We want to build a radio-controlled tracked tool carrier for contractors who mulch road banks, dykes and ski runs where nobody should sit on a machine. It has to work across slopes of 55 degrees and up and down 30 degrees. It should also run with one track 300 mm lower than the other, on a terrace or ditch edge, with the body upright. Power is a 44 kW diesel. It carries a 500 kg head whose weight sits 400 mm ahead of the mounting face, and lifts it at least 400 mm. The heads need 75 L/min at 280 bar through flat-face couplers to ISO 16028, 3/4 inch, with 3/8 inch for the small lines.

Our heads hang on a horizontal edge 528 mm long. They have two 20 mm lugs at 254 mm centres, drilled for a 16 mm pin 128 mm below that edge. For the trailer, keep it under 2.5 m long, 1.9 m wide and 1.55 m high, and below 2,000 kg without a head. A crane must be able to pick it up without the head. I want 6 km/h on the flat and 200 mm under the hull when it stands level. Expect chaff, mud, stones and wet grass all day. If the radio drops out, everything stops and holds.

We'll build 60 a year. We have a general fabrication and machine shop with paint and final assembly. Regular suppliers cover castings, forgings, plastics, rubber, springs, sheet work, gears, hydraulics and electronics.

## Design

**1. Loads the slope sets**

With a head I expect the machine to weigh 2,300 kg, or 22.6 kN. On 55 degrees, 22.6 × sin 55 = 18.5 kN pulls sideways. On rough ground one track may carry everything, so each side is sized for the full 22.6 kN. Climbing 30 degrees with 10 % rolling drag needs 22.6 × (0.5 + 0.087) = 13.3 kN of pull.

**2. Tracks that widen**

I estimate the centre of mass at 530 mm above ground, to be confirmed by weighing.
- Fixed tracks at the 1.9 m limit put the tread edge 925 mm out. The machine tips at atan(925/530) = 60 degrees.
- Tracks that move out 250 mm a side put that edge at 1,065 mm, which gives 63.5 degrees, and still draw in for the trailer. I choose these.

Each side rides on two chromed tubes, 90 mm across with 12.5 mm walls, in bronze bushes. The left and right tubes are staggered along the hull. In line, each could reach only 190 mm to the hull's middle, and 250 mm of travel would pull it out. Staggered, each is 522 mm long and still reaches through both bushes at full width.

With the load under the middle of a widened track, the bending is 22.6 kN × 0.782 m = 17.7 kN m at the outer bush. Shared by two tubes of 51,300 mm³ section modulus, that is 172 MPa in S355. If one tube took it all, it would see 344 MPa, just below yield.

A 63/28 cylinder pulls 40 kN at 160 bar. Drawing in a fully widened track with half the weight on it needs about 32 kN: 11 kN of ground drag and 21 kN of bush friction, if grease keeps its coefficient at 0.1.

**3. Tracks that step**

- One swinging arm a side would tilt the track as much as it swings.
- A vertical slide would put a long guide in the mud.
- A parallelogram keeps the track flat on a terrace, so I use that.

The arms are 300 mm long and swing 40 degrees each way. The height difference is 2 × 300 × sin 40 = 386 mm. The lower arm has two stations joined by an 80 mm torsion tube; the upper link has one.

A 60/35 cylinder stands nearly upright between a post on the carrier and the foot of the track frame. It gives 45 kN at 160 bar against 22.6 kN. Fully out, at 1,006 mm, the rod alone would buckle at about 150 kN. The ground load acts 185 mm outside the cylinder. At either end of the swing the arms' lines are only 200 × cos 40 = 153 mm apart, so they carry 22.6 × 185/153 = 27 kN. On a 40 mm pin with two 30 mm bushes that is 11 MPa.

With the tracks widened, the downhill one pushed fully down and the uphill one drawn fully up, the hull leans 43 degrees on a 55 degree slope, and the track edges bite. On hard ground the machine then stands on those edges and tips at about 60 degrees, so the operator trades some reserve for a more upright engine.

**4. Pull and speed**

Each track has its own closed-circuit pump. A shared pump with valves would feed the track that turns more easily. Each bought drive has a 22 cm³ motor, a 20:1 gearbox and a spring-applied brake. It gives 1,570 N m at 250 bar. On a sprocket radius of 149 mm, two tracks pull 21 kN against 13.3 kN. At 134 rpm, 13 teeth of 72 mm make 7.5 km/h.

**5. Keeping the tracks on**

- **Frame:** two 10 mm plates form a box with cross webs. The cross members end 95 mm or more above ground, over the track's guide horns.
- **Rollers:** there are four below and one above on each side, with spherical roller bearings rated 60 kN static. If two rollers carry a whole track's load, each bearing sees 22.6/4 = 5.7 kN.
- **Tensioner:** full reversing torque loads the idler with 2 × 2,000/0.149 = 27 kN. The 50 mm tensioner's gas spring, at 150 bar, yields only at 29 kN. Cold gas would use up that margin, so its charge is still to be worked out for frost.

**6. Lifting the head**

Two arms and two top links, 150 mm apart in height, keep the tool plate upright. The 40 mm cylinders lie on the diagonal, so their total force is load × length/150. At full extension that is 4.9 × 535/150 = 17.5 kN, against 40 kN at 160 bar. Travel is 510 mm.

Facing 30 degrees downhill with the head at its worst height, the machine's own centre must lie 600 mm behind the idler axle. I estimate 780 mm, because the engine sits well back.

**7. Engine, oil and air on a slope**

The diesel lies lengthwise on four rubber mounts. Three piston pumps and a gear pump run forward from its flywheel. The last piston pump rests on two rubber buffers. Hull sides and decks are cut away beside the flywheel housing, because the engine moves.

The tool pump gives 30 cm³ × 3,000 rpm less leakage, or 85 L/min, and its circuit is set to 320 bar. Filler and suction sit near the middle of the oil tank's length, where the level changes least. A reversing fan clears chaff from the screens, and the cooler is reached through a rear door.

**8. Stopping**

Two relays in series feed the controller's outputs and the engine's run line. Loss of radio or the stop button drops both. Pumps centre, brakes close, cylinders lock and the engine stops.

**Making, at 60 a year**
- Hull, carriers, frames, lift and tanks: cut and folded plate, welded, with the lift arms bolted to their cross tube. This needs no dedicated dies and lets one shop do most of the work.
- Pins, axles, slides, guides and bushes: turned. Pins, slides and the wheels' axles are also ground.
- Rollers and idlers: sand-cast ductile iron, 600 and 120 a year, then turned.
- Sprockets: 20 mm wear plate, cut and bored.
- Hood: vacuum-formed ASA, 3 mm, with a steel spine from handle to hinges. It is the one large piece that earns a forming tool.
- Bought: engine, pumps, drives, cylinders, valves, tracks, bearings, cooler, radio and controller.

**Assembly and service**
1. Weld and paint the hull, then press in the guide bushes.
2. Fit the widening cylinders, then lower in the engine with its pumps.
3. Slide in each carrier; hang arms, cylinder and finished track unit.
4. Fit tanks, valves, battery and electrics, then lift and tool plate.
5. Fit cooler housing, side covers, bumper and hood.
6. Hoses to each track leave through a 150 × 130 mm opening, in loops long enough for widening and stepping.
7. For service, the hood tilts 75 degrees forward and the side covers 75 degrees up. Hatches in the track frames reach the tensioner's bleed valve.

**Check against the brief**
- 55 degrees across: not met on the tracks alone. Tipping works out at 60 to 63 degrees, but side grip must reach 1.43 times the load on the ground, which rubber lugs on turf don't, and the engine must accept a 43 degree lean, still to be tested. A braked winch, roped to an anchor uphill, must hold the full 18.5 kN, and more for its own weight and for a rope that runs aslant. The rope must leave abreast of the centre of mass with a head on, or it swings the machine round, and at that centre's height or just far enough above to clear the carriers, which also keeps the machine from tipping.
- 30 degrees up and down: not met uphill without a head. The pull is there, 21 kN against 13.3 kN, but it takes a grip of 13.3/(22.6 × cos 30) = 0.68; where wet grass gives less, the winch must help. But climbing without a head, the machine tips back over its last rollers at about 36 degrees, by the estimated centre of mass, and at 30 degrees a pull of 17.7 × cos 30 × 382/530 = 11.0 kN already lifts its nose. Those rollers must move back toward the sprockets, from 382 mm to well over 13.3 × 530/(17.7 × cos 30) = 460 mm behind that centre, so that the controller can limit the pull uphill and still leave the 13.3 kN for climbing with a head. A start at the full 27 kN of 320 bar would need 933 mm, past the sprockets at 672 mm. Brakes that close on the way down are limited only by grip. Backing without a head, a grip of 0.72 lifts the nose; facing down with the head up, 0.83 lifts the tail. How gently they must close has to be worked out, then tested.
- 300 mm step: met, 386 mm. At 300 mm the carrier ribs on the high side clear the ground by 125 mm, at 386 mm by only 39 mm.
- 500 kg head, 400 mm lift: met for cylinder force and travel, 510 mm. The head's side load on the lift frame across a 55 degree slope is to be tested.
- Tool oil: met by the pump, but not by the engine while it drives. 75 L/min at 280 bar is 35 kW of oil power and about 41 kW at the engine, and the fan takes 2.1 kW. That leaves 0.9 kW for the other pumps, alternator and driving, but rolling on the flat at only 1 m/s takes 22.6 × 0.1 × 1 = 2.3 kW. The buyer must say whether the head may slow while it drives: if so, the controller must share out the power; if not, the engine must grow. 85 L/min at 320 bar together would take more than the engine has.
- Head mounting: met. The plate has a 528 mm rail, two pairs of ears 22 mm apart at 254 mm centres, and 16 mm sprung bolts 128 mm below the rail's top.
- Couplers: met, two of 3/4 inch and three of 3/8 inch to ISO 16028 beside the lift.
- Speed: met, 7.5 km/h.
- Length: met, 2,163 mm, or about 2,200 mm with the latch handles parked open.
- Width: met, 1,682 mm level and drawn in.
- Height: met, 1,404 mm over the lifting lug.
- Mass: to be tested; the estimate is 1,800 kg, without the winch.
- 200 mm under the hull: met, 232 mm at the carrier ribs. Beside each track, the lugs of the offset cylinders hang only 68 mm above ground.
- Crane: to be tested. Someone will lift the machine with a head on, so the lug takes a 3.25 t shackle, which leaves 950 kg above the 2,300 kg for the winch; a 2 t one would do only for the bare machine. The lug stands on a 12 mm foot welded to both faces of the roll bar. Under a straight pull of 3.25 t, or 31.9 kN, the foot sees 125 MPa, where the bar's 5 mm band alone would see about 720 MPa. The bar's top, with 21,300 mm³ of section modulus over 692 mm, sees 31.9 × 0.692/4 = 5.5 kN m, or 259 MPa, even if its legs took no bending. It still needs a proof load. The bare machine will hang about 10 degrees tail down; with a head on, its centre lies about 181 mm ahead of the lug and it will hang about 12 degrees nose down.
- Radio loss, roll-bar strength and cooling in chaff: to be tested. So are wipers, wheel seals and hose loops in mud, stones and wet grass.

Weak spots that stay open:
- Load sharing between the two slide tubes needs measuring. Unless both bear, the winch's mass calls for thicker walls.
- With both tracks drawn up, the carrier ribs are 39 mm from the ground. A stroke cut to the 300 mm step would leave 82 mm over stones.
- 28 L of fuel lasts about two hours at full power, at 13 L/h. Does that suit the buyer's working day, or must the tank grow?
- The belt ahead of the fan guard is open, so the side covers must be shut while the engine runs. That needs a belt guard or cover switches, which aren't in the model yet. The fan itself runs 12 mm behind 6 mm slots, where ISO 13857 asks for 10 mm; 8 mm slots would need 20 mm. The 12 mm ring round the fan's shaft would need 100 mm, so a disc on the shaft must cover it. The narrower slots leave the air 8 % less open area.

**Next steps**

The model that follows has neither the winch nor the rollers moved back, and all four steps hold up its release.
1. Choose the winch, then add up the mass and the loads again: 70 kg more would bring a single slide tube to yield.
2. Find the centre of mass from the model, with and without a head, then place the winch, lay out the rear of the track frames, where the tail web stands in the rollers' way, and set the limit on uphill pull and how gently the brakes close.
3. Give the lifting point its proof load, with the winch's mass counted.
4. Make the belt safe and cover the ring round the fan's shaft, then run the cooling test with the fan guard in place.

design.py (build123d, millimetres) builds the pieces and their assembly, and ends with product, the parts list, where each made piece names the folder of its shop programs. Part 1 of 5:

FILE: design.py
"""Radio-controlled tracked tool carrier, 44 kW diesel-hydraulic, with tracks that widen and offset.

Sizes are in the hull's frame: x to the machine's left, y rearward, z up from the ground when it stands level.
"""

import functools
from collections import defaultdict
from math import acos, asin, atan2, ceil, cos, degrees, hypot, pi, radians, sin, tan

from build123d import *


X, Y, Z = Vector(1, 0, 0), Vector(0, 1, 0), Vector(0, 0, 1)
BOTH = (1, -1)
CUT = Mode.SUBTRACT
COARSE = {3: 0.5, 4: 0.7, 5: 0.8, 6: 1, 8: 1.25, 10: 1.5, 12: 1.75, 16: 2}
CLEAR = {3: 3.4, 4: 4.5, 5: 5.5, 6: 6.6, 8: 9, 10: 11, 12: 13.5, 16: 17.5}
TAP_DEPTH, TAP_DRILL_DEPTH = 28, 34  # M12 in the ends of pins and axles
RUN, PRESS, END_PLAY = 0.14, 0.09, 0.5  # off a running shaft; on a pressed bush; beside a thrust flange

# Hull
HULL_HALF, HULL_T = 190, 10
HULL_IN = HULL_HALF - HULL_T
FLOOR_Z, DECK_Z, TAIL_Y = 332, 680, 1010
NOSE_Y, NOSE_T, NOSE_HALF, NOSE_TOP, CHIN_Z, GLACIS_Y = -698, 6, 228, 758, 450, -545
DECK_FRONT, DECK_HALF = -400, 397
HOSE_WINDOW, LIFT_HOLE = (700, 515), (-355, 560)
TRACK_WAY, LIFT_WAY, TENSION_WAY, LAMP_WAY = (150, 130), (60, 60), (26, 26), (CLEAR[8], CLEAR[8])  # openings for hoses and leads
BELLY_T, BELLY_SCREWS = 6, [(x, y) for x in (-140, 140) for y in (400, 580, 760)]
BUMPER_Y, BUMPER_Z = 1150, 500
BUMPER_BOLTS = [(y, BUMPER_Z + dz) for y in (915, 970) for dz in (-32, 32)]
TRAY_Z, BATTERY_Y, BATTERY = 576, -528, (315, 175, 190)  # EN 50342 size L4
BATTERY_BOLTS, BATTERY_POST, STRAP_T = [(0, BATTERY_Y + s * 104) for s in BOTH], (15, 3), 2
COUPLERS = {24: [(-320, 650), (-320, 718)], 16: [(-365, 640), (-365, 698), (-365, 744)]}  # thread: places, all outside the top link
OIL_DRAIN = (-400, 450)  # a coupler in the right side
BELL_BAY, BELL_BAY_Z, BELL_BAY_R = (200, 345), 585, 30  # sides and decks give way to the flywheel housing, which moves on the engine's mounts

# Roll bar
BAR_FRONT, BAR_REAR, BAR_HALF, BAR_TOP, BAR_DEPTH, BAR_R, BAR_FACE_T, BAR_BAND_T = -35, 25, 400, 1337, 64, 200, 6, 5
BAR_Y, BAR_KNEE, BAR_TAPER, LUG_T = (BAR_FRONT + BAR_REAR) / 2, 880, 22, 15
LUG_EYE, LUG_EYE_Z, LUG_CROWN = 23, 25, 30  # for a shackle of 3.25 t: pin 19, eyes 40
LUG_FOOT = (150, BAR_REAR - BAR_FRONT - 8, 12)  # leaves 4 of each face's edge for the seam

# Widening
WIDEN = 250
SLIDE_D, SLIDE_WALL, SLIDE_Z, SLIDE_LENGTH, SLIDE_PLAY, SLIDE_RECESS = 90, 12.5, 402, 522, 0.3, 12  # chrome and the pressing of the bush leave 0.16 of the play
SLIDE_Y = {1: (-285, 65), -1: (-55, 315)}
GUIDE_D, GUIDE_BORE, GUIDE_SEAT, GUIDE_BUSH, GUIDE_DEEP, GUIDE_TAIL = 114, 94, 100, 40, 198, 102
WIPER_T, GREASE_X, GUIDE_CAP, GUIDE_CAP_T, GUIDE_CAP_END, GUIDE_CAP_LENGTH, PASSING_D = 7, 80, 101.6, 3, 286, 126, 106
WIDEN_Y, WIDEN_Z, WIDEN_BORE = {1: -105, -1: 65}, 515, 63
THIMBLE_D, THIMBLE_RIM, THIMBLE_T, THIMBLE_FLOAT = 24, 38, 6, 1  # the rod's end floats in the carrier, so that the slides alone guide it
FLANGE, FLANGE_T, FLANGE_BOLTS = (108, 76), 15, [(a * 42, b * 22) for a in BOTH for b in BOTH]
CARRIER_X, CARRIER_T = 192, 15
CARRIER_OUT = CARRIER_X + CARRIER_T
BEAM_T, BEAM_LOW, BEAM_HIGH, BEAM_R = 45, 356, 436, 72
BEAM_OUT = CARRIER_OUT + BEAM_T
BEAM_CLAMP, BEAM_CLAMPS = CLEAR[10], [(y, SLIDE_Z) for y in (-135, 160)]  # it is screwed down through these for boring

# Offset: a parallelogram across the machine on each side
ARM, SWING, KNEE, KNEE_R, ARM_R, ARM_T = 300, 40, (130, 30), 50, 36, 20
PIVOT_X, LOW_Z, HIGH_Z, FRONT_ARM_Y, REAR_ARM_Y = 255, 280, 480, -170, 200
RISE = ARM * sin(radians(SWING))
OUTER_X = PIVOT_X + ARM * cos(radians(SWING))
ARM_PIN, BUSH_D, BUSH_FLANGE, BOSS_D, BOSS_LENGTH, RIB_T, RIB_R = 40, 48, 3, 66, 70, 20, 48
SHIM_D, SHIM_T = 50, 2  # DIN 988; from none to 4 are laid in, as the weldments come out
ARM_GAP = BOSS_LENGTH + 2 * (BUSH_FLANGE + SHIM_T + END_PLAY)
ARM_WIDTH = ARM_GAP + 2 * ARM_T
ARM_PIN_HEAD, KEEPER_R, HEAD_T, CAP_T = 68, 27, 6, 6
TUBE_D, TUBE_WALL, TORQUE_D, TORQUE_WALL = 60, 6, 80, 10
PIN, RELIEF = 30, (3, 0.3)  # run-out for the grinding wheel: width, depth
GREASE_WAY, GREASE_END, NIPPLE_DEPTH = 5, 63, 8
POST_Y, POST_T, POST_GAP, POST_ROOT, POST_PIN, FOOT_PIN = SLIDE_Y[1][1], 15, 42, 594, (445, 925), (460, 112)
POST_FOOT, HORN = 460, (15, 104)  # the beam rises as a horn between these y, and the post stands on it and against it
HOSE_TIES = [(300, 570), (365, 840)]

# Track units: x from the middle of the track, z from the tips of its lower lugs
TRACK_X, TRACK_WIDTH, PITCH, LINKS, CARCASS, LUG_HEIGHT, LUG_SWEEP, HORN_HEIGHT = 645, 250, 72, 52, 22, 25, 50, 22
TREAD_HALF, LUG_EDGE = 100, 8  # the lugs fall away toward the edges
FRAME_HALF, FRAME_T = 100, 10
FRAME_IN = FRAME_HALF - FRAME_T
TEETH, SPROCKET, SPROCKET_T = 13, (801, 233), 20
SPROCKET_R = TEETH * PITCH / (2 * pi) - CARCASS / 2
ROLLER_R, ROLLER_WIDTH, ROLLER_EDGE, IDLER_R, IDLER_WIDTH = 52, 160, 3, 103, 128
ROLLER_Z = LUG_HEIGHT + CARCASS + ROLLER_R
ROLLERS = [(-315 + 275 * k, ROLLER_Z) for k in range(4)] + [(255, 325)]  # four below, one under the upper run
IDLER_RIM = 30
IDLER_WEB = [(82, IDLER_RIM / 2, 4), (78, 8, 4), (46, 8, 6), (44, IDLER_WIDTH / 2)]  # as cast, from the rim to the end of the hub
IDLER = (-651.5, LUG_HEIGHT + CARCASS + IDLER_R)
AXLE_D, AXLE_BODY, BEARING_D, BEARING_WIDTH, BEARING_RING, BEARING_PRESS = 30, 36, 62, 20, 38, 0.02  # bearing 22206 in N7 and on k5
CUP_D, CUP_RIM, CUP_T, CUP_PLAY, SEAL_T, SEAL_LIP, AXLE_ENTRY = 40, 50, 5, 0.3, 10, 0.4, 1  # a cup seats each end of an axle in its plate and carries the seal
FORK_IN, FORK_T, BRIDGE_T, FORK_HEIGHT, FORK_LENGTH, SLACKEN, TAKE_UP = 69, 15, 25, 60, 117, 64, 10
BULKHEAD_Y, TENSION_Z, TENSION_STROKE, TENSION_HOLE = -420, IDLER[1] + 10, 80, (550, 186)
TENSION_BORE, TENSION_LENGTH, TENSION_VALVES = 50, 345, 30  # with its recoil accumulator; the valves lie behind the front hatch
WEB_HEIGHT, FRAME_WEBS = 124, [(REAR_ARM_Y, 214), (POST_Y, TENSION_Z)]  # behind upright and lugs, above the reach of the track's horns
TAIL_WEB, TAIL_WEB_T = [(596, 105), (596, 335), (325, 335)], 8  # closes the frame's rear end to a box
TAIL_R, GUARD_R, GUARD_WALL, GUARD_DEPTH, GUARD_LEG, GUARD_TOE = 122, 104, 10, 60, 395, 3  # a hoop round the motor carries the drive's overhang into that box
DRIVE_PILOT, DRIVE_PCD, HUB_PILOT, HUB_PCD = 150, 180, 160, 188
LASHING_EYES = [(-420, 200), (240, 200)]
HATCHES, HATCH_SPAN = [(-45, 190), (375, 245)], 124
HATCH_SCREWS = [(y + s * HATCH_SPAN / 2, z) for y, z in HATCHES for s in BOTH]
ROLLER_GAP, ROOF_Z, RAIL_LENGTH, RAIL_WIDTH = 88, 222, 250, 20
ROOF_NOSE = -505  # the roof ties the side plates together as far forward as the idler, drawn back, allows
ROLLER_WAIST = [(ROLLER_R, ROLLER_GAP / 2), (28, ROLLER_GAP / 2 - 3, 4)]  # as cast: room for the horns of the track

ROLL = degrees(atan2(RISE, TRACK_X))
STANCE = Pos(0, 0, TREAD_HALF * sin(radians(ROLL))) * Rot(0, ROLL, 0)

# Tool lift
LIFT_PIVOT, LIFT_RISE, LIFT_REACH = (-490, 390), 150, (-425, 50)
LIFT_LENGTH = hypot(*LIFT_REACH)
LIFT_X, LIFT_T, LIFT_BUSH_D, LIFT_AXLE_D, LIFT_TUBE_AT, EAR_T, EYE_WIDTH = 260, 25, 36, (60, 50), 318, 12, 30
ROOT_EYE_R, LINK_EYE_R = 42, 34
LIFT_FLANGE_T, LIFT_BOLTS = 15, [(LIFT_TUBE_AT + s * 47, 0) for s in BOTH]
LIFT_GAP = LIFT_T + BUSH_FLANGE + 2 * END_PLAY
LIFT_STACK = LIFT_GAP + EAR_T + EYE_WIDTH + 2 * END_PLAY
LIFT_EYE_X = LIFT_X + LIFT_STACK - END_PLAY - EYE_WIDTH / 2
PLATE_PIN = (LIFT_PIVOT[0] + LIFT_REACH[0], LIFT_PIVOT[1] + LIFT_REACH[1])
PLATE_Y, PLATE_T, PLATE_HALF, PLATE_LOW, PLATE_TOP = -965, 10, 308, 425, 596
PLATE_RAIL = (528, 12, 16)  # the tool hangs on it
LATCH_X, LATCH_Z, LATCH_OUT, LATCH_D, LATCH_SPAN, LATCH_T, LATCH_TRAVEL = 195, 468, 24, 16, 86, 4, 41
LATCH_EARS, LATCH_TIP, LATCH_TAPER = (110, 144), 99, 5  # the tool's lug, 20 thick, goes between two ears
LATCH_NECK = PLATE_HALF + 1 - LATCH_TRAVEL - LATCH_X - LATCH_SPAN / 2
LATCH_SCREWS = [(a * 18, b * 23) for a in BOTH for b in BOTH]
COLLAR_T, STIFFENER = 12, (50, 50, 4)
SPRING_D, SPRING_WIRE, SPRING_FREE = 26, 2, 84
SPRING_FITTED = LATCH_SPAN - 2 * LATCH_T - COLLAR_T

# Cylinders: bore, rod, stroke, closed length between the pins, start of the barrel, width and radius of the eyes
OFFSET_CYLINDER = (60, 35, 386, 620, 54, POST_GAP - 2, 28)
LIFT_CYLINDER = (40, 25, 170, 365, 30, EYE_WIDTH, 24)

# Power pack
CRANK_Z, FLYWHEEL_Y, BELL_T, PUMP_LENGTH, PUMP_HALF = 650, 230, 15, 170, 80
PUMP_Y = [FLYWHEEL_Y - BELL_T - k * PUMP_LENGTH for k in range(4)]
SAE_5, SAE_5_PCD = 314.3, 333.4  # flywheel housing SAE 5
SAE_B, SAE_B_BOLTS, SAE_A, SAE_A_BOLTS = 101.6, 146, 82.55, 106.4  # pump flanges SAE B and SAE A
PUMP_FEET, PUMP_FOOT_T, BUFFER_HEIGHT = [(s * 86, -85) for s in BOTH], 14, 40
BEARER_Z = CRANK_Z - PUMP_HALF - 10  # the pumps hang clear of the bearer, on their buffers
MOUNTS, MOUNT_HEIGHT = [(s * 225, y) for s in BOTH for y in (280, 730)], 40
FAN_Y, FAN_Z, FAN_R, SHROUD_Y, SHROUD_HALF = 868, 950, 235, 858, 252
GUARD_T, GUARD_EYE, GUARD_SCREWS = 1.5, 74, [(x, s * 234) for x in (120, 234) for s in BOTH]
CAN_X, CAN_Y, CAN_Z = 160, 515, 1030  # seats of air cleaner and silencer
CAN_BOLTS = [(0, s * 170) for s in BOTH]
TURBO, TAIL_PIPE_Y = (-180, 470, 880), 100
COOLER_FOOT, COOLER_BOLTS = (905, 1005), [(s * 290, y) for s in BOTH for y in (920, 990)]  # one screw behind the other, so that it can't nod
COOLANT_CAP = (-250, 962)  # it stands through the housing's roof
OIL_TANK, OIL_Y, OIL_Z, TANK_T = (372, 520, 250), -70, 794, 3
OIL_WRAP_T = 4  # roof and ends carry the breather's 0.35 bar
OIL_FEET = [(213, y) for y in (-220, 0, 220)]
OIL_SIDE_T, OIL_LEG, OIL_WINDOW = 5, 30, (225, 76)  # three legs a side, with the hoses between them
OIL_BOSSES = [(0, 0), (-90, -150), (0, 200)]  # filler and breather, in the middle, where the level stays on a slope; return filter; level and heat sensor
OIL_OUTLETS, OIL_BAFFLE_Y = [(-116, -22), (-125, -222)], -85  # strainer, at half the length for the same reason; drain
HAND_HOLE_AT, HAND_HOLE, HAND_RING, HAND_RING_T, HAND_GASKET, HAND_LID_T = (70, -120), 100, 150, 12, 1.6, 4
HAND_PCD, HAND_SCREWS = 125, 6
FUEL_TANK, FUEL_X, FUEL_Y, FUEL_BASE_T = (100, 720, 400), -322, 505, 4
FUEL_FEET = [(a * 30, b * 378) for a in BOTH for b in BOTH]
FUEL_BOSSES = [(0, -315), (0, 120), (0, -20)]  # filler, pick-up with level sender, roll-over vent
FUEL_DRAIN, SPILL_HOLE, NECK_TOP, SPILL_CUP = (0, 300), (-244, 152), 150, (104, 100, 118)  # the cup: across, floor, rim
NECK_CRANK, SHIELD_T, SHIELD_GAP = 80, 2, 16
TANK_THREAD, TANK_BOSS = 36, 20
VALVE_AT, VALVE_FEET = (287, -262), [(a * 30, b * 118) for a in BOTH for b in BOTH]
FILTER_AT, ACCUMULATOR_AT, BLOCK_FEET = (312, -98), (-305, -85), [(s * 36, 0) for s in BOTH]

# Electrics
PANEL_X, PANEL_T = 276, 5
PANEL_FEET = [(302, y) for y in (166, 400, 610)]
CONTROLLER_AT, CONTROLLER_FEET = (250, 980), [(a * 95, b * 50) for a in BOTH for b in BOTH]
RECEIVER_AT, RECEIVER_FEET = (215, 780), [(a * 65, 0) for a in BOTH]
ISOLATOR_AT, ISOLATOR_FEET = (232, -450), [(0, b * 32) for b in BOTH]
BOX_AT, BOX, BOX_WALL, BOX_FLOOR, BOX_LID_T = (520, 970), (250, 150, 50), 6, 3, 5
BOX_FEET = [(a * 134, b * 45) for a in BOTH for b in BOTH]
LID_SCREWS, BOX_CORNER, BOX_CORD = [(a * 118, b * 68) for a in BOTH for b in BOTH], 24, 2
BOARD, BOARD_Y, BOARD_Z, BOARD_HOLE = (200, 90, 1.6), 16, 11, 3.2
BOARD_SCREWS = [(x, 40) for x in (-95, 0, 95)] + [(x, -8) for x in (-95, 95)]
GLANDS, GLAND_Z, GLAND_D, PLUG_Y = [28 * k for k in range(-3, 4)], 19, 20, -46  # one cable to each gland, and a keyed plug on it
PLUG_WAYS, PLUG_PITCH, PEG_D, PEG_Y = (1, 2, 3, 7, 1, 1, 4), 4.2, 3, PLUG_Y + 6.6  # Molex Mini-Fit Jr., pins in each of two rows

# Hood: each facet is a point, the bearing of its normal and its lean
HOOD_WALL, HOOD_REAR, HOOD_SEAM, HOOD_TIP, HOOD_SILL, SHOULDER_R, CREASE_R = 3, -50, 766, 603, 685, 140, 35
FACETS = {
    "top": ((0, -580, 995), -90, 67),
    "nose": ((0, -580, 995), -90, 33),
    "lip": ((0, -700, HOOD_SEAM), -90, 3),
    "left cheek": ((268, -700, HOOD_SEAM), -23, 6),
    "right cheek": ((-268, -700, HOOD_SEAM), 203, 6),
    "left side": ((410, 0, 607), 0, 3),
    "right side": ((-410, 0, 607), 180, 3),
}
HOOD_HEM = [(-675, HOOD_SEAM), (-400, HOOD_TIP, 40), (-90, HOOD_SILL), (HOOD_REAR + 10, HOOD_SILL)]
LOW_VENT = [(236, 76, 22), (238, 267, 16), (136, 268, 20), (100, 228, 20), (38, 224, 16), (36, 112, 16), (140, 108, 40)]
HIGH_VENT = [(240, 365, 18), (217, 510, 16), (37, 510, 16), (39, 316, 18), (85, 330, 20), (124, 362, 30)]
NOSE_VENT = [(73, -165, 16), (108, -117, 14), (193, -131, 24), (206, -50, 24), (115, -33, 60)]
NOSE_VENT += [(-u, v, r) for u, v, r in NOSE_VENT[::-1]]
CHEEK_VENT = [(88, 14, 20), (262, -76, 24), (296, 45, 120), (300, 180, 14), (266, 204, 14)]
RIGHT_CHEEK_VENT = [(-150, 68, 10), (-297, 68, 14), (-300, 180, 14), (-266, 204, 14)]
COUPLER_BAY = [(-42, -30, 6), (-42, 32, 20), (-298, 32, 30), (-290, -180, 6)]  # open at the hem: the tool's hoses go straight onto the couplers
SIDE_VENT = [(-324, 62, 10), (-157, 93, 10), (-110, 409, 10), (-322, 338, 20)]
HANDLE_V, HANDLE_SPAN, LAMP_AT, LAMP_LEAD = 448, 120, (245, 478), 28
SPLITTER_AT = (-75, 50)
HANDLE_SCREWS = [(0, HANDLE_V + s * HANDLE_SPAN / 2) for s in BOTH]
HINGE_X, HINGE_AXIS, HINGE_HOLES, HOOD_OPEN = 134, (-672, 797), (-44, -23, 23, 44), 75
HINGE_SCREW_V, APRON_SCREW_Z, APRON_T = 21, 744, 2
SPINE_T, SPINE_WIDTH, LEAF_LOW, LEAF_WIDTH = 8, 50, 9, 24
HOOD_SCREWS = [s * (HINGE_X + u) for s in BOTH for u in HINGE_HOLES[::2]]
APRON_SCREWS = [(s * (HINGE_X + u), APRON_SCREW_Z) for s in BOTH for u in HINGE_HOLES[1::2]]
APRON_CORNERS = [(s * 214, 749) for s in BOTH]
BOLT_X, BOLT_Z, BOLT_TRAVEL, KEEPER_AT = 412, 765, 26, (-66, 158)
SCREEN_T, SCREEN_LAP = 1, 7

# Rear covers and cooler housing
COVER_HALF, COVER_T, COVER_TOP, COVER_R, COVER_FRONT = 400, 2, 1228, 110, 110
COVER_IN = COVER_HALF - COVER_T
COVER_VENTS = [[(165, 746, 12), (380, 746, 12), (348, 1074, 12), (154, 1074, 12)],
               [(527, 746, 12), (838, 746, 14), (815, 903, 60), (682, 1074, 12), (495, 1074, 12)]]
TAB_T, TAB_Z, COVER_TABS, HOUSING_TABS = 6, 706, (295, 660), (745, 975)
RIDGE_HALF, COVER_EDGE, COVER_AXIS, COVER_OPEN, COVER_HINGES = 45, 40, (36, COVER_TOP + 7), 75, (150, 590)  # the covers swing up about the ridge
RIDGE_X, LEAF_X, LEAF_SCREWS = 15, 58, (-20, 20)
COVER_LOCKS, LOCK_Z = [y - 34 for y in COVER_TABS], 716  # their cams turn behind the tabs
HOUSING_HALF, HOUSING_T, HOUSING_FRONT, HOUSING_TOP = 390, 3, 715, 1255
HOUSING_IN = HOUSING_HALF - HOUSING_T
HOUSING_VENT = [(745, 1172, 8), (945, 1172, 8), (945, 1234, 8), (745, 1234, 8)]
DOOR_HALF, DOOR_T, DOOR_Y, DOOR_DEPTH, DOOR_LOW, DOOR_TOP = 404, 2, 1075, 62, 668, 1264
DOOR_WINDOW = [(-340, 725, 30), (340, 725, 30), (340, 1205, 30), (-340, 1205, 30)]
DOOR_FITTINGS, FITTING_HOLES, FITTING_Y = (750, 1195), (-20, 20), (990, 1036)
DOOR_AXIS, DOOR_OPEN = (DOOR_HALF + 9, TAIL_Y - 2), 90
BEACON_AT, BEACON_SCREWS, STOP_AT = (0, 950), [(s * 30, 0) for s in BOTH], (150, 780)


def outline(*corners):
    """A face through corners (u, v) or (u, v, radius)."""
    points, ends, edges = [Vector(c[0], c[1]) for c in corners], [], []
    for k, (corner, p) in enumerate(zip(corners, points)):
        r = corner[2] if len(corner) > 2 else 0
        a, b = (points[k - 1] - p).normalized(), (points[(k + 1) % len(points)] - p).normalized()
        half = acos(max(-1, min(1, a.dot(b)))) / 2
        ends.append((p + a * r / tan(half), p + b * r / tan(half)))
        if r:
            edges.append(Edge.make_three_point_arc(ends[k][0], p + (a + b).normalized() * (r / sin(half) - r), ends[k][1]))
    edges += [Edge.make_line(ends[k - 1][1], ends[k][0]) for k in range(len(ends)) if (ends[k - 1][1] - ends[k][0]).length > 1e-6]
    return Face(Wire(edges))


def wrapping(*circles):
    """Lines and arcs drawn anticlockwise round circles (u, v, radius) and points (u, v); a negative radius is hollow."""
    circles = [(Vector(c[0], c[1]), c[2] if len(c) > 2 else 0) for c in circles]
    pairs = list(zip(circles, circles[1:] + circles[:1]))
    normals = [atan2((b - a).Y, (b - a).X) - pi / 2 + asin((ra - rb) / (b - a).length) for (a, ra), (b, rb) in pairs]
    edges = []
    for k, ((a, ra), (b, rb)) in enumerate(pairs):
        first, last = normals[k - 1], normals[k]
        sweep = (last - first) % (2 * pi) - (2 * pi if ra < 0 else 0)
        rays = [Vector(cos(t), sin(t)) for t in (first, first + sweep / 2, last)]
        if ra:
            edges.append(Edge.make_three_point_arc(*(a + ray * ra for ray in rays)))
        edges.append(Edge.make_line(a + rays[2] * ra, b + rays[2] * rb))
    return edges


def wrapped(*circles):
    return Face(Wire(wrapping(*circles)))


def mirrored(*corners):
    """The corners of a left half, followed by those of the right half."""
    return [*corners, *((-c[0], *c[1:]) for c in corners[::-1])]


def both_ends(*corners):
    """The corners (radius, z) of one end of a round piece, followed by those of the other end."""
    return [*corners, *((r, -z, *blend) for r, z, *blend in corners[::-1] if z)]


def folded(corners, t, r):
    """The section of a sheet t thick that lies to the left of a line of corners; r, or a corner's own, is the inside radius."""
    points = [Vector(c[0], c[1]) for c in corners]
    lefts = [Z.cross(b - a).normalized() for a, b in zip(points, points[1:])]
    near, far = [], []
    for k, (corner, p) in enumerate(zip(corners, points)):
        a, b = lefts[max(k - 1, 0)], lefts[min(k, len(lefts) - 1)]
        q, turn, inside = p + (a + b) * (t / (1 + a.dot(b))), a.cross(b).Z, corner[2] if len(corner) > 2 else r
        near.append((p.X, p.Y, inside + t * (turn > 0) if abs(turn) > 1e-9 else 0))
        far.append((q.X, q.Y, inside + t * (turn < 0) if abs(turn) > 1e-9 else 0))
    return outline(*near, *far[::-1])


def circle_of(pcd, count, centre=(0, 0), start=0):
    angles = [radians(start + 360 * k / count) for k in range(count)]
    return [(centre[0] + pcd / 2 * cos(a), centre[1] + pcd / 2 * sin(a)) for a in angles]


def shifted(centre, points):
    return [(centre[0] + u, centre[1] + v) for u, v in points]


def holes(d, points):
    with Locations(*points):
        Circle(d / 2, mode=CUT)


def hose_way(width, height, more=0):
    """A round opening, or an oblong one with round corners; more widens it all round."""
    u, v, r = width / 2 + more, height / 2 + more, 40 + more
    return Face(Wire.make_circle(u)) if width == height else outline(*mirrored((u, -v, r), (u, v, r)))


def block(x, y, z, r=0, mode=Mode.ADD):
    """A box between pairs of coordinates, its edges rounded by r."""
    box = Solid.make_box(abs(x[1] - x[0]), abs(y[1] - y[0]), abs(z[1] - z[0]), Plane((min(x), min(y), min(z))))
    add(box.fillet(r, box.edges()) if r else box, mode=mode)


def rod(d, start, way, length, mode=Mode.ADD):
    add(Solid.make_cylinder(d / 2, length, Plane(Vector(start), z_dir=way)), mode=mode)


def bore(d, starts, way, length):
    add([Solid.make_cylinder(d / 2, length, Plane(Vector(p), z_dir=way)) for p in starts], mode=CUT)


def spin(*profile, mode=Mode.ADD):
    """Revolves corners (radius, z) about z."""
    revolve(Plane.XZ * outline(*profile), Axis.Z, mode=mode)


def hexagon(across, z0, z1, mode=Mode.ADD):
    extrude(Pos(0, 0, z0) * outline(*circle_of(across / cos(pi / 6), 6)), z1 - z0, dir=Z, mode=mode)


def thread(d, start, way, length, male=False, pitch=None):
    return {"male": male, "d": d, "pitch": pitch or COARSE[d], "from": Vector(start), "to": Vector(start) + way * length}


def tap(threads):
    """Cuts the tapped holes of a bought unit."""
    add([Solid.make_cylinder(t["d"] / 2, (t["to"] - t["from"]).length, Plane(t["from"], z_dir=t["to"] - t["from"])) for t in threads], mode=CUT)


def facet(name):
    point, bearing, lean = FACETS[name]
    b, a = radians(bearing), radians(lean)
    return Plane(point, x_dir=(-sin(b), cos(b), 0), z_dir=(cos(b) * cos(a), sin(b) * cos(a), sin(a)))


def flipped(corners):
    return [(-c[0], *c[1:]) for c in corners]


HOOD_WINDOWS = {
    "top": [LOW_VENT, flipped(LOW_VENT), HIGH_VENT, flipped(HIGH_VENT)],
    "nose": [NOSE_VENT],
    "left cheek": [CHEEK_VENT],
    "right cheek": [RIGHT_CHEEK_VENT, COUPLER_BAY],
    "left side": [SIDE_VENT],
    "right side": [flipped(SIDE_VENT)],
}
HOOD_HOLES = [  # facet, diameter, places
    ("top", CLEAR[8], HANDLE_SCREWS + [(s * LAMP_AT[0], LAMP_AT[1] + v) for s in BOTH for v in (0, LAMP_LEAD)]),
    ("lip", CLEAR[8], [(u, HINGE_SCREW_V) for u in HOOD_SCREWS]),
    ("left side", CLEAR[5], [(KEEPER_AT[0], KEEPER_AT[1] + s * 14) for s in BOTH]),
    ("right side", CLEAR[5], [(-KEEPER_AT[0], KEEPER_AT[1] + s * 14) for s in BOTH]),
]


# ---------------------------------------------------------------- hull and roll bar

def make_hull_side(side):
    with BuildPart() as part:
        with BuildSketch(Plane.YZ):
            top, front = DECK_Z - HULL_T, NOSE_Y + NOSE_T
            bay = [(BELL_BAY[1], top), *((y, BELL_BAY_Z, BELL_BAY_R) for y in BELL_BAY[::-1]), (BELL_BAY[0], top)]
            add(outline((front, CHIN_Z - 10), (GLACIS_Y - 3, FLOOR_Z - 8, 30), (TAIL_Y, FLOOR_Z - 8, 10), (TAIL_Y, top), *bay, (-450, top, 40), (front, 725)))
            holes(GUIDE_D + 0.4, [(y, SLIDE_Z) for s in BOTH for y in SLIDE_Y[s]])
            for d, rise in zip(LIFT_AXLE_D, (0, LIFT_RISE)):
                holes(d + 0.4, shifted(LIFT_PIVOT, [(0, rise)]))
            holes(40.4, [(WIDEN_Y[side], WIDEN_Z)])
            holes(10, shifted((WIDEN_Y[side], WIDEN_Z), FLANGE_BOLTS))
            holes(10, BUMPER_BOLTS)
            if side < 0:
                holes(16, [OIL_DRAIN])
            add([Pos(*HOSE_WINDOW) * hose_way(*TRACK_WAY), Pos(*LIFT_HOLE) * hose_way(*LIFT_WAY)], mode=CUT)
        extrude(amount=HULL_T / 2, both=True)
    return part.part


def make_hull_floor():
    with BuildPart() as part:
        with BuildSketch(Plane.YZ):
            add(folded([(NOSE_Y + NOSE_T, CHIN_Z), (GLACIS_Y, FLOOR_Z), (TAIL_Y, FLOOR_Z)], HULL_T, 15))
        extrude(amount=HULL_IN, both=True)
        with BuildSketch(Plane.XY.offset(FLOOR_Z)):
            with Locations((0, BELLY_SCREWS[1][1])):
                RectangleRounded(220, 320, 40)  # way to the sump
            with Locations(*BELLY_SCREWS):
                Circle(4)
            with Locations(*[(s * GREASE_X, y) for s in BOTH for y in SLIDE_Y[s]]):
                Circle(12)  # way to the guides' grease nipples
        extrude(amount=HULL_T, mode=CUT)
    return part.part


def make_belly_guard():
    with BuildPart() as part:
        with BuildSketch(Plane.XY.offset(FLOOR_Z)):
            with Locations((0, BELLY_SCREWS[1][1])):
                RectangleRounded(320, 400, 20)
            holes(CLEAR[8], BELLY_SCREWS)
        extrude(amount=-BELLY_T)
    return part.part


def make_nose_plate():
    with BuildPart() as part:
        with BuildSketch(Plane.XZ.offset(-NOSE_Y)):
            add(outline(*mirrored((HULL_HALF + 10, CHIN_Z - 15, 8), (NOSE_HALF, 500, 20), (NOSE_HALF, 640, 20), (212, 660, 20), (212, 722, 10), (NOSE_HALF, 734, 6), (NOSE_HALF, NOSE_TOP, 6))))
            holes(CLEAR[8], APRON_SCREWS)
            holes(8, APRON_CORNERS)
            with Locations((105, 595)):
                SlotOverall(32, 14, rotation=55, mode=CUT)
        extrude(amount=-NOSE_T)
    return part.part


def make_tail_plate():
    with BuildPart() as part:
        with BuildSketch(Plane.XZ.offset(-TAIL_Y + 10)):
            add(outline(*mirrored((HULL_IN, FLOOR_Z + HULL_T), (HULL_IN, DECK_Z - HULL_T - 10))))
        extrude(amount=HULL_T)
    return part.part


def make_deck(side):
    """The left deck has a tongue for the isolator, the right one a slot for the tool's hose."""
    fittings = shifted(VALVE_AT, VALVE_FEET) + PANEL_FEET + shifted((FUEL_X, FUEL_Y), FUEL_FEET)
    fittings += shifted(FILTER_AT, BLOCK_FEET) + shifted(ACCUMULATOR_AT, BLOCK_FEET)
    with BuildPart() as part:
        with BuildSketch(Plane.XY.offset(DECK_Z)):
            corners = [(HULL_IN, DECK_FRONT), (358, DECK_FRONT), (358, -140, 20), (420, -95, 10), (420, BAR_FRONT - 5, 5), (262, BAR_FRONT - 5, 10),
                       (262, COVER_FRONT, 10), (372, COVER_FRONT, 5), (372, 255, 10), (DECK_HALF, 268, 5), (DECK_HALF, 690), (HOUSING_IN - 1, 705), (HOUSING_IN - 1, TAIL_Y, 5), (HULL_IN, TAIL_Y)]
            corners += [(HULL_IN, BELL_BAY[1]), *((HULL_HALF + 2, y, HULL_T) for y in BELL_BAY[::-1]), (HULL_IN, BELL_BAY[0])]
            add(outline(*(corners if side > 0 else flipped(corners))))
            if side > 0:
                add(outline((HULL_HALF + 6, -498, 8), (270, -498, 8), (270, DECK_FRONT), (HULL_HALF + 6, DECK_FRONT)))
                holes(5, shifted(ISOLATOR_AT, ISOLATOR_FEET))
            else:
                with Locations((COUPLERS[24][0][0] + 8, -280)):
                    RectangleRounded(60, 150, 20, mode=CUT)  # tool hose
                holes(62, shifted((FUEL_X, FUEL_Y), [FUEL_DRAIN]))
                holes(TENSION_WAY[0], [SPILL_HOLE])
            holes(CLEAR[12], [p for p in MOUNTS if p[0] * side > 0])
            holes(CLEAR[8], [p for p in COOLER_BOLTS if p[0] * side > 0])
            holes(8, [p for p in fittings if p[0] * side > 0] + [(side * x, OIL_Y + y) for x, y in OIL_FEET])
        extrude(amount=-HULL_T)
    return part.part


def make_battery_tray():
    with BuildPart() as part:
        with BuildSketch(Plane.XY.offset(TRAY_Z)):
            with Locations((0, BATTERY_Y)):
                Rectangle(2 * HULL_IN, 250)
                RectangleRounded(240, 110, 30, mode=CUT)
            holes(8, BATTERY_BOLTS)
        extrude(amount=-HULL_T)
    return part.part


def make_battery_fence():
    with BuildPart() as part:
        with BuildSketch(Plane.XY.offset(TRAY_Z)):
            with Locations((0, BATTERY_Y)):
                RectangleRounded(BATTERY[0] + 28, 236, 8)
                Rectangle(BATTERY[0] + 0.6, BATTERY[1] + 0.6, mode=CUT)
            holes(CLEAR[8], BATTERY_BOLTS)
        extrude(amount=HULL_T)
    return part.part


def make_battery_strap():
    with BuildPart() as part:
        with BuildSketch(Plane.XY.offset(TRAY_Z + BATTERY[2])):
            with Locations((0, BATTERY_Y)):
                RectangleRounded(36, 228, 8)
            holes(CLEAR[8], BATTERY_BOLTS)
        extrude(amount=STRAP_T)
    return part.part


def make_battery_post():
    return make_tube(BATTERY[2] - HULL_T, *BATTERY_POST)


def make_pump_bearer():
    with BuildPart() as part:
        with BuildSketch(Plane.XY.offset(BEARER_Z)):
            with Locations((0, PUMP_Y[2] + PUMP_FEET[0][1])):
                Rectangle(2 * HULL_IN, 50)
            holes(10, shifted((0, PUMP_Y[2]), PUMP_FEET))
        extrude(amount=-12)
    return part.part


def make_coupler_plate():
    with BuildPart() as part:
        with BuildSketch(Plane.XZ.offset(-DECK_FRONT)):
            add(outline((-382, 615, 25), (-262, 615, 15), (-262, 778, 15), (-382, 778, 30)))
            for d, places in COUPLERS.items():
                holes(d, places)
        extrude(amount=10)
    return part.part


def make_cover_tab():
    with BuildPart() as part:
        with BuildSketch(Plane.YZ):
            add(outline(*mirrored((18, DECK_Z), (18, TAB_Z + 14, 8))))
            holes(6, [(0, TAB_Z)])
        extrude(amount=TAB_T / 2, both=True)
    return part.part


def make_bumper():
    with BuildPart() as part:
        with BuildSketch(Plane.XY.offset(BUMPER_Z)):
            add(folded(mirrored((HULL_HALF + HULL_T, 890), (HULL_HALF + HULL_T, BUMPER_Y)), HULL_T, 15))
        extrude(amount=55, both=True)
        bore(CLEAR[10], [(-250, y, z) for y, z in BUMPER_BOLTS], X, 500)
    return part.part


def make_tube(length, d=TUBE_D, wall=TUBE_WALL):
    with BuildPart() as part:
        with BuildSketch():
            Circle(d / 2)
            Circle(d / 2 - wall, mode=CUT)
        extrude(amount=length / 2, both=True)
    return part.part


def make_vented_tube(length, *section):
    with BuildPart() as part:
        add(make_tube(length, *section))
        bore(4, [(0, 0, 0)], X, TUBE_D)  # vent for welding
    return part.part


def make_guide_tube():
    """The seat at its mouth, for bush and wiper, is bored after welding; the one in its middle is far from the welds."""
    h, r, seat, bore_r, deep, mouth = HULL_HALF, GUIDE_D / 2, GUIDE_SEAT / 2, GUIDE_BORE / 2, GUIDE_DEEP - HULL_HALF, HULL_HALF - WIPER_T - GUIDE_BUSH
    with BuildPart() as part:
        spin((r, -h), (r, h), (seat + 1, h), (seat, h - 1), (seat, mouth), (bore_r, mouth),
             (bore_r, deep), (seat, deep), (seat, deep - GUIDE_BUSH), (GUIDE_TAIL / 2, deep - GUIDE_BUSH - 3), (GUIDE_TAIL / 2, -h))
    return part.part


def make_slide_guide():
    with BuildPart() as part:
        add(make_guide_tube())
        bore(6, [(0, 0, GREASE_X)], X, GUIDE_D)  # grease nipple, between the bushes
        bore(4, [(0, 0, -GREASE_X)], -X, GUIDE_D)  # the room behind the slide breathes into the hull
    return part.part


def make_guide_cap():
    return make_tube(GUIDE_CAP_LENGTH, GUIDE_CAP, GUIDE_CAP_T)


def make_disc(d, t):
    with BuildPart() as part:
        with BuildSketch():
            Circle(d / 2)
        extrude(amount=t)
    return part.part


def make_guide_cap_end():
    return make_disc(GUIDE_CAP - GUIDE_CAP_T, GUIDE_CAP_T)


def make_sleeve(d, outside, length, lead=0.5):
    r, big = d / 2, outside / 2
    with BuildPart() as part:
        spin((r + lead, 0), (big - lead, 0), (big, lead), (big, length - lead), (big - lead, length), (r + lead, length), (r, length - lead), (r, lead))
    return part.part


def make_guide_bush():
    return make_sleeve(SLIDE_D, GUIDE_SEAT + PRESS, GUIDE_BUSH, 1)


def make_lift_axle(bar, *journals):
    """journals: diameter and length of each, from the shoulder outward."""
    half, end = [(bar / 2, LIFT_X - 1), (bar / 2 - 1, LIFT_X)], LIFT_X
    for d, length in journals:
        r = (d - RUN) / 2
        half += [(r, end), (r, end + length - 1), (r - 1, end + length)]
        end += length
    with BuildPart() as part:
        spin(*both_ends(*half, (0, end)))
        for s in BOTH:
            tapped_end(s * end, -s)
    return part.part


def make_lower_lift_axle():
    return make_lift_axle(LIFT_AXLE_D[0], (ARM_PIN, LIFT_GAP + EAR_T), (PIN, LIFT_STACK - LIFT_GAP - EAR_T))


def make_upper_lift_axle():
    return make_lift_axle(LIFT_AXLE_D[1], (PIN, LIFT_GAP))


def tapped_end(z, way):
    """M12 in the end of a pin, with its tap drill."""
    spin(*((r, z + way * depth) for r, depth in [(0, 0), (6, 0), (6, TAP_DEPTH), (5.1, TAP_DEPTH), (5.1, TAP_DRILL_DEPTH), (0, TAP_DRILL_DEPTH + 3)]), mode=CUT)


BAR_OUTER = mirrored((HULL_HALF, DECK_Z - HULL_T - BAR_DEPTH), (BAR_HALF, DECK_Z - HULL_T - BAR_DEPTH, 60), (BAR_HALF, BAR_KNEE, 400), (BAR_HALF - BAR_TAPER, BAR_TOP, BAR_R))
BAR_INNER = mirrored((HULL_HALF, DECK_Z - HULL_T), (BAR_HALF - BAR_DEPTH, DECK_Z - HULL_T, 40), (BAR_HALF - BAR_DEPTH, BAR_KNEE, 400 - BAR_DEPTH),
                     (BAR_HALF - BAR_TAPER - BAR_DEPTH, BAR_TOP - BAR_DEPTH, BAR_R - BAR_DEPTH))


def make_roll_bar_face():
    with BuildPart() as part:
        with BuildSketch(Plane.XZ):
            add(outline(*BAR_OUTER, *BAR_INNER[::-1]))
        extrude(amount=BAR_FACE_T / 2, both=True)
    return part.part


def make_roll_bar_outer_band():
    with BuildPart() as part:
        with BuildSketch(Plane.XZ):
            add(folded([(*c[:2], *(r - BAR_BAND_T for r in c[2:])) for c in BAR_OUTER], BAR_BAND_T, 0))
        extrude(amount=(BAR_REAR - BAR_FRONT) / 2 - BAR_FACE_T, both=True)
        bore(5, [(-BAR_HALF, 0, BOLT_Z + s * 16) for s in BOTH], X, 2 * BAR_HALF)
    return part.part


def make_roll_bar_inner_band():
    with BuildPart() as part:
        with BuildSketch(Plane.XZ):
            add(folded(BAR_INNER[::-1], BAR_BAND_T, 0))
        extrude(amount=(BAR_REAR - BAR_FRONT) / 2 - BAR_FACE_T, both=True)
    return part.part


def make_lifting_lug():
    with BuildPart() as part:
        with BuildSketch(Plane.XZ):
            add(outline(*mirrored((62, 0), (62, 34, 8))))
            add(wrapped((-45, 10), (45, 10), (0, LUG_EYE_Z, LUG_CROWN)))  # the crown over the eye
            holes(LUG_EYE, [(0, LUG_EYE_Z)])
        extrude(amount=LUG_T / 2, both=True)
    return part.part


def make_lug_foot():
    """Carries the lug's pull past the thin band to both faces of the roll bar."""
    with BuildPart() as part:
        with BuildSketch():
            RectangleRounded(LUG_FOOT[0], LUG_FOOT[1], 8)
        extrude(amount=LUG_FOOT[2])
    return part.part


def make_cover_arch():
    top = COVER_TOP - COVER_T
    with BuildPart() as part:
        with BuildSketch(Plane.XZ.offset(-BAR_REAR)):
            add(outline(*mirrored((345, 1175, 70), (345, 1000, 5), (COVER_IN - 1, 1000, 5), (COVER_IN - 1, top - 1, COVER_R - 3))))
        extrude(amount=-6)
    return part.part


def make_ridge_seat():
    with BuildPart() as part:
        with BuildSketch(Plane.XY.offset(COVER_TOP - COVER_T - 8)):
            add(outline(*mirrored((30, BAR_REAR + 6), (30, 80, 8))))
            holes(8, [(0, 62)])
        extrude(amount=-8)
    return part.part


# ---------------------------------------------------------------- widening and offset

def make_slide():
    r, inside = (SLIDE_D - SLIDE_PLAY) / 2, SLIDE_D / 2 - SLIDE_WALL
    with BuildPart() as part:
        spin((inside, 0), (r, 0), (r, SLIDE_LENGTH - 3), (r - 1, SLIDE_LENGTH), (inside, SLIDE_LENGTH))
    return part.part


def make_slide_cap():
    return make_disc(SLIDE_D - 2 * SLIDE_WALL + 6, 4)


def make_rod_thimble():
    """Two of them are clamped to the rod, and hold the carrier plate between their rims."""
    r, end = CLEAR[16] / 2, THIMBLE_T + CARRIER_T / 2
    with BuildPart() as part:
        spin((r, 0), (THIMBLE_RIM / 2, 0), (THIMBLE_RIM / 2, THIMBLE_T), (THIMBLE_D / 2, THIMBLE_T), (THIMBLE_D / 2, end - 0.5), (THIMBLE_D / 2 - 0.5, end), (r, end))
    return part.part


def carrier_ends(side):
    return min(SLIDE_Y[side][0] - BEAM_R - 10, FRONT_ARM_Y - 40), max(SLIDE_Y[side][1] + BEAM_R + 10, REAR_ARM_Y + 40)


def make_carrier_plate(side):
    front, rear = carrier_ends(side)
    with BuildPart() as part:
        with BuildSketch(Plane.YZ):
            add(outline((front, 325, 25), (rear, 325, 25), (rear, 545, 25), (HORN[1] + 22, POST_ROOT, 20), (HORN[0] - 20, POST_ROOT, 20), (FRONT_ARM_Y, 545, 20), (front, 480, 25)))
            holes(SLIDE_D, [(y, SLIDE_Z) for y in SLIDE_Y[side]])
            holes(PASSING_D, [(y, SLIDE_Z) for y in SLIDE_Y[-side] if front < y < rear])
            holes(THIMBLE_D + 2 * THIMBLE_FLOAT, [(WIDEN_Y[side], WIDEN_Z)])
        extrude(amount=CARRIER_T / 2, both=True)
    return part.part


def make_carrier_beam(side, seat=SLIDE_D):
    """Takes the moments of post and arms to the slides; a slide of the other side passes through it."""
    front, rear = carrier_ends(side)
    passing = [y for y in SLIDE_Y[-side] if front < y < rear]
    with BuildPart() as part:
        with BuildSketch(Plane.YZ):
            first, last = min(SLIDE_Y[side][0], FRONT_ARM_Y - 30), max(SLIDE_Y[side][1], REAR_ARM_Y + 30)
            add(outline((first, BEAM_LOW), (last, BEAM_LOW), (last, BEAM_HIGH), (first, BEAM_HIGH)))
            add(wrapped((SLIDE_Y[-1][0], SLIDE_Z, BEAM_R), (POST_Y, SLIDE_Z, BEAM_R)))
            add(wrapped((SLIDE_Y[-1][0], SLIDE_Z, BEAM_R), (HORN[1], SLIDE_Z), (HORN[1], POST_ROOT), (HORN[0], POST_ROOT)))
            with Locations((SLIDE_Y[side][side < 0], SLIDE_Z)):
                Circle(BEAM_R)
            holes(seat, [(y, SLIDE_Z) for y in SLIDE_Y[side]])
            if side < 0:  # open above the rear slide, where the upper arm's pin is drawn
                add(Pos(SLIDE_Y[side][1], SLIDE_Z) * outline(*mirrored((32, 0), (32, BEAM_HIGH - SLIDE_Z), (BEAM_R, BEAM_HIGH - SLIDE_Z), (BEAM_R, 2 * BEAM_R))), mode=CUT)
                holes(THIMBLE_RIM + 4 * THIMBLE_FLOAT, [(WIDEN_Y[side], WIDEN_Z)])
            holes(PASSING_D, [(y, SLIDE_Z) for y in passing])
            holes(BEAM_CLAMP, BEAM_CLAMPS)
        extrude(amount=BEAM_T / 2, both=True)
    return part.part


def make_carrier_rib(pivots):
    """Carries the lower arm's boss, and with two pivots the upper arm's as well."""
    top = [(PIVOT_X, HIGH_Z, RIB_R), (CARRIER_OUT, HIGH_Z + 55)] if pivots == 2 else [(268, 455, 20), (CARRIER_OUT, 490)]
    with BuildPart() as part:
        with BuildSketch(Plane.XZ):
            add(wrapped((PIVOT_X, LOW_Z, RIB_R), (335, 387, -TORQUE_D / 2 - 10), *top))
            add(outline((0, BEAM_LOW - 1), (BEAM_OUT, BEAM_LOW - 1), (BEAM_OUT, BEAM_HIGH + 1), (0, BEAM_HIGH + 1)), mode=CUT)
            holes(BOSS_D + 0.3, [(PIVOT_X, z) for z in (LOW_Z, HIGH_Z)[:pivots]])
        extrude(amount=RIB_T / 2, both=True)
    return part.part


def make_post_plate():
    with BuildPart() as part:
        with BuildSketch(Plane.XZ):
            add(wrapped((BEAM_OUT, POST_FOOT), (BEAM_OUT + 25, POST_FOOT), (290, 567, 70), (340, 660, 60), (420, 860, -20), (*POST_PIN, 36), (375, 915, 45), (235, 690, -50), (CARRIER_OUT, POST_ROOT)))
            add(outline((0, 0), (BEAM_OUT, 0), (BEAM_OUT, POST_ROOT), (0, POST_ROOT)), mode=CUT)
            holes(PIN, [POST_PIN])
            holes(CLEAR[6], HOSE_TIES)
        extrude(amount=POST_T / 2, both=True)
    return part.part


def make_pivot_boss():
    return make_sleeve(BUSH_D, BOSS_D, BOSS_LENGTH, 1)


def make_flanged_bush(d, outside, length):
    r, seat, rim = d / 2, (outside + PRESS) / 2, outside / 2 + 5
    with BuildPart() as part:
        spin((r + 0.5, -BUSH_FLANGE), (rim, -BUSH_FLANGE), (rim, 0), (seat, 0), (seat, length - 1.5), (seat - 0.5, length), (r + 0.5, length), (r, length - 0.5), (r, 0.5 - BUSH_FLANGE))
    return part.part


def make_arm_bush():
    return make_flanged_bush(ARM_PIN, BUSH_D, 30)


def make_arm_plate():
    with BuildPart() as part:
        with BuildSketch(Plane.XZ):
            add(wrapped((0, 0, ARM_R), (KNEE[0], KNEE[1] - KNEE_R - 150, -150), (ARM, 0, ARM_R), (*KNEE, KNEE_R)))
            holes(ARM_PIN, [(0, 0), (ARM, 0)])
            holes(6, [(KEEPER_R, 0), (ARM - KEEPER_R, 0)])
        extrude(amount=ARM_T / 2, both=True)
    return part.part


def make_arm_spacer():
    return make_vented_tube(ARM_GAP, TORQUE_D, TORQUE_WALL)


def make_torsion_tube():
    return make_vented_tube(REAR_ARM_Y - FRONT_ARM_Y - ARM_WIDTH, TORQUE_D, TORQUE_WALL)


def make_pin(d, length, head):
    r, rim = (d - RUN) / 2, head / 2
    neck = r - RELIEF[1]
    with BuildPart() as part:
        spin((0, -HEAD_T), (rim - 1, -HEAD_T), (rim, 1 - HEAD_T), (rim, 0), (neck, 0), (neck, RELIEF[0]), (r, RELIEF[0]), (r, length - 2), (r - 1, length), (0, length))
        tapped_end(length, -1)
    return part.part


def make_arm_pin():
    with BuildPart() as part:
        add(make_pin(ARM_PIN, ARM_WIDTH, ARM_PIN_HEAD))
        bore(CLEAR[6], [(KEEPER_R, 0, 0)], -Z, HEAD_T)  # keeper screw
        bore(6, [(0, 0, -HEAD_T)], Z, NIPPLE_DEPTH)
        spin((0, 0), (GREASE_WAY / 2, 0), (GREASE_WAY / 2, GREASE_END - 1.5), (0, GREASE_END), mode=CUT)
        bore(4, [(0, -ARM_PIN, ARM_WIDTH / 2)], Y, 2 * ARM_PIN)  # greases both bushes
    return part.part


def make_cylinder_pin():
    return make_pin(PIN, POST_GAP + 2 * POST_T, 40)


def make_cap(d):
    with BuildPart() as part:
        with BuildSketch():
            Circle(d / 2)
            holes(CLEAR[12], [(0, 0)])
        extrude(amount=CAP_T)
    return part.part


def make_arm_cap():
    return make_cap(66)


def make_pin_cap():
    return make_cap(46)


# ---------------------------------------------------------------- track units

FRAME_NOSE = [(230, 361, 60), (-560, 240, 60), (-690, 205, 40), (-690, 95, 30), (-600, 68, 40)]


def make_inner_plate():
    with BuildPart() as part:
        with BuildSketch(Plane.YZ):
            add(outline(*FRAME_NOSE, (560, 68), SPROCKET, (560, SPROCKET[1] + TAIL_R)))
            add(wrapped((560, 68), (*SPROCKET, TAIL_R), (560, SPROCKET[1] + TAIL_R)))
            holes(DRIVE_PILOT + 0.2, [SPROCKET])
            add(Pos(*TENSION_HOLE) * hose_way(*TENSION_WAY), mode=CUT)
            holes(CUP_D + CUP_PLAY, ROLLERS)
            holes(CLEAR[12], circle_of(DRIVE_PCD, 8, SPROCKET, 22.5))
        extrude(amount=FRAME_T / 2, both=True)
    return part.part


def make_outer_plate():
    with BuildPart() as part:
        with BuildSketch(Plane.YZ):
            add(outline(*FRAME_NOSE, (575, 68, 20), (640, 110, 15), (600, 240, 150), (630, 345, 15)))
            holes(CUP_D + CUP_PLAY, ROLLERS)
            holes(6, HATCH_SCREWS)
            with Locations(*HATCHES):
                SlotOverall(100, 50, mode=CUT)
        extrude(amount=FRAME_T / 2, both=True)
    return part.part


def make_hatch():
    with BuildPart() as part:
        with BuildSketch(Plane.YZ):
            SlotOverall(HATCH_SPAN + 26, 70)
            holes(CLEAR[6], [(s * HATCH_SPAN / 2, 0) for s in BOTH])
        extrude(amount=1, both=True)
    return part.part


def make_frame_roof():
    with BuildPart() as part:
        with BuildSketch(Plane.YZ):
            add(folded([(ROOF_NOSE, ROOF_Z), (-330, ROOF_Z), (140, 305)], 6, 9))
        extrude(amount=FRAME_IN, both=True)
    return part.part


def make_bulkhead():
    with BuildPart() as part:
        with BuildSketch(Plane.XZ.offset(-BULKHEAD_Y)):
            add(outline(*mirrored((FRAME_IN, 95), (FRAME_IN, ROOF_Z))))
            holes(TENSION_BORE + 13, [(0, TENSION_Z)])
            holes(CLEAR[10], shifted((0, TENSION_Z), FLANGE_BOLTS))
        extrude(amount=-12)
    return part.part


def make_tail_web():
    with BuildPart() as part:
        with BuildSketch(Plane.YZ):
            add(folded(TAIL_WEB, TAIL_WEB_T, 12))
        extrude(amount=FRAME_IN, both=True)
    return part.part


def make_motor_guard():
    """Stands on edge on the inner plate; z points away from the plate, and the legs run forward and a little toward each other."""
    r = GUARD_R + GUARD_WALL
    with BuildPart() as part:
        revolve(Rot(0, 0, -90 - GUARD_TOE) * (Plane.XZ * outline((GUARD_R, 0), (r, 0), (r, GUARD_DEPTH), (GUARD_R, GUARD_DEPTH))), Axis.Z, 180 + 2 * GUARD_TOE)
        side = outline((0, 0), (0, GUARD_DEPTH), (120 - GUARD_LEG, GUARD_DEPTH), (-GUARD_LEG, 15), (-GUARD_LEG, 0))
        add([Rot(0, 0, s * GUARD_TOE) * Solid.extrude(Plane.XZ.offset(-s * GUARD_R) * side, Y * s * GUARD_WALL) for s in BOTH])
    return part.part


def make_front_web():
    with BuildPart() as part:
        with BuildSketch(Plane.XZ.offset(-FRONT_ARM_Y)):
            add(outline(*mirrored((FRAME_IN, 100), (FRAME_IN, 244))))
            holes(TENSION_BORE + 16, [(0, TENSION_Z)])
        extrude(amount=RIB_T / 2, both=True)
    return part.part


def make_frame_web():
    with BuildPart() as part:
        with BuildSketch(Plane.XZ):
            Rectangle(2 * FRAME_IN, WEB_HEIGHT)
            holes(36, [(0, 0)])  # tensioner's hose
        extrude(amount=RIB_T / 2, both=True)
    return part.part


def make_fork_rail():
    with BuildPart() as part:
        Box(RAIL_WIDTH, RAIL_LENGTH, FORK_T)
    return part.part

def make_upright(pivots):
    """Stands on the track frame's inner plate and carries the outer bosses of the arms."""
    wall = TRACK_X - FRAME_HALF
    top = [(wall, 335), (527, 350, -15), (532, 425, -20), (OUTER_X, HIGH_Z, RIB_R)] if pivots == 2 else [(wall, 295)]
    with BuildPart() as part:
        with BuildSketch(Plane.XZ):
            add(wrapped((wall, 130), *top, (OUTER_X, LOW_Z, RIB_R), (wall - 20, 140, 10)))
            holes(BOSS_D + 0.3, [(OUTER_X, z) for z in (LOW_Z, HIGH_Z)[:pivots]])
        extrude(amount=RIB_T / 2, both=True)
    return part.part


def make_cylinder_lug():
    wall = TRACK_X - FRAME_HALF
    with BuildPart() as part:
        with BuildSketch(Plane.XZ):
            add(wrapped((wall, 78), (wall, 195), (*FOOT_PIN, 44)))
            holes(PIN, [FOOT_PIN])
        extrude(amount=POST_T / 2, both=True)
    return part.part


def wheel_bore(half):
    """From the end of a hub inward: lead-in, seat for seal and bearing, shoulder for the outer ring."""
    seat, shoulder = (BEARING_D - BEARING_PRESS) / 2, half - SEAL_T - BEARING_WIDTH
    return [(seat + 0.5, half), (seat, half - 0.5), (seat, shoulder), (20, shoulder)]


def make_roller():
    h = ROLLER_WIDTH / 2
    with BuildPart() as part:
        spin(*both_ends(*ROLLER_WAIST[::-1], (ROLLER_R, h - ROLLER_EDGE), (ROLLER_R - ROLLER_EDGE, h), *wheel_bore(h)))
    return part.part


def make_idler():
    with BuildPart() as part:
        spin(*both_ends((IDLER_R, IDLER_RIM / 2), *IDLER_WEB, *wheel_bore(IDLER_WIDTH / 2)))
    return part.part


def make_axle(width, wall, stock=0):
    """For a wheel of that width between walls so far from its middle; stock is left on the journals for grinding."""
    r, half, shoulder = (AXLE_D + BEARING_PRESS / 2) / 2 + stock, wall - AXLE_ENTRY, width / 2 - SEAL_T - BEARING_WIDTH
    with BuildPart() as part:
        spin(*both_ends((AXLE_BODY / 2, shoulder), (r, shoulder), (r, half - 1 - stock), (r - 1 - stock, half), (0, half)))
        for s in BOTH:
            tapped_end(s * half, -s)
    return part.part


def make_axle_cup(width, wall, t, sunk=False):
    """Goes through a wall t thick and through the seal, over the axle's end, and clamps the inner ring; z = 0 is its nose."""
    nose = width / 2 - SEAL_T
    r, socket, floor, rim, hole = CUP_D / 2, AXLE_D / 2 + 0.05, wall - nose, wall + t - nose, CLEAR[12] / 2
    top = rim + CUP_T
    mouth = [(2 * hole, top), (hole, top - hole)] if sunk else [(hole, top)]
    with BuildPart() as part:
        spin((socket + 0.5, 0), (r - 1.5, 0), (r, 2.5), (r, rim), (CUP_RIM / 2, rim), (CUP_RIM / 2, top - 1), (CUP_RIM / 2 - 1, top), *mouth, (hole, floor), (socket, floor), (socket, 0.5))
    return part.part


def make_roller_cup():
    return make_axle_cup(ROLLER_WIDTH, FRAME_IN, FRAME_T)


def make_idler_cup():
    return make_axle_cup(IDLER_WIDTH, FORK_IN, FORK_T, sunk=True)


def make_fork_cheek():
    with BuildPart() as part:
        with BuildSketch():
            h = FORK_HEIGHT / 2
            add(outline((-36, -h, 12), (FORK_LENGTH, -h), (FORK_LENGTH, h), (-36, h, 12)))
            holes(CUP_D + CUP_PLAY, [(0, 0)])
        extrude(amount=FORK_T)
    return part.part


def make_fork_bridge():
    with BuildPart() as part:
        with BuildSketch(Plane.XZ):
            h, end = FORK_HEIGHT / 2, FORK_IN + FORK_T + CUP_T
            add(outline(*mirrored((25, -h - 10), (FORK_IN - 8, -h), (end, -h), (end, h), (FORK_IN - 8, h), (25, h + 10))))
            holes(CLEAR[16], [(0, TENSION_Z - IDLER[1])])
        extrude(amount=-BRIDGE_T)
    return part.part
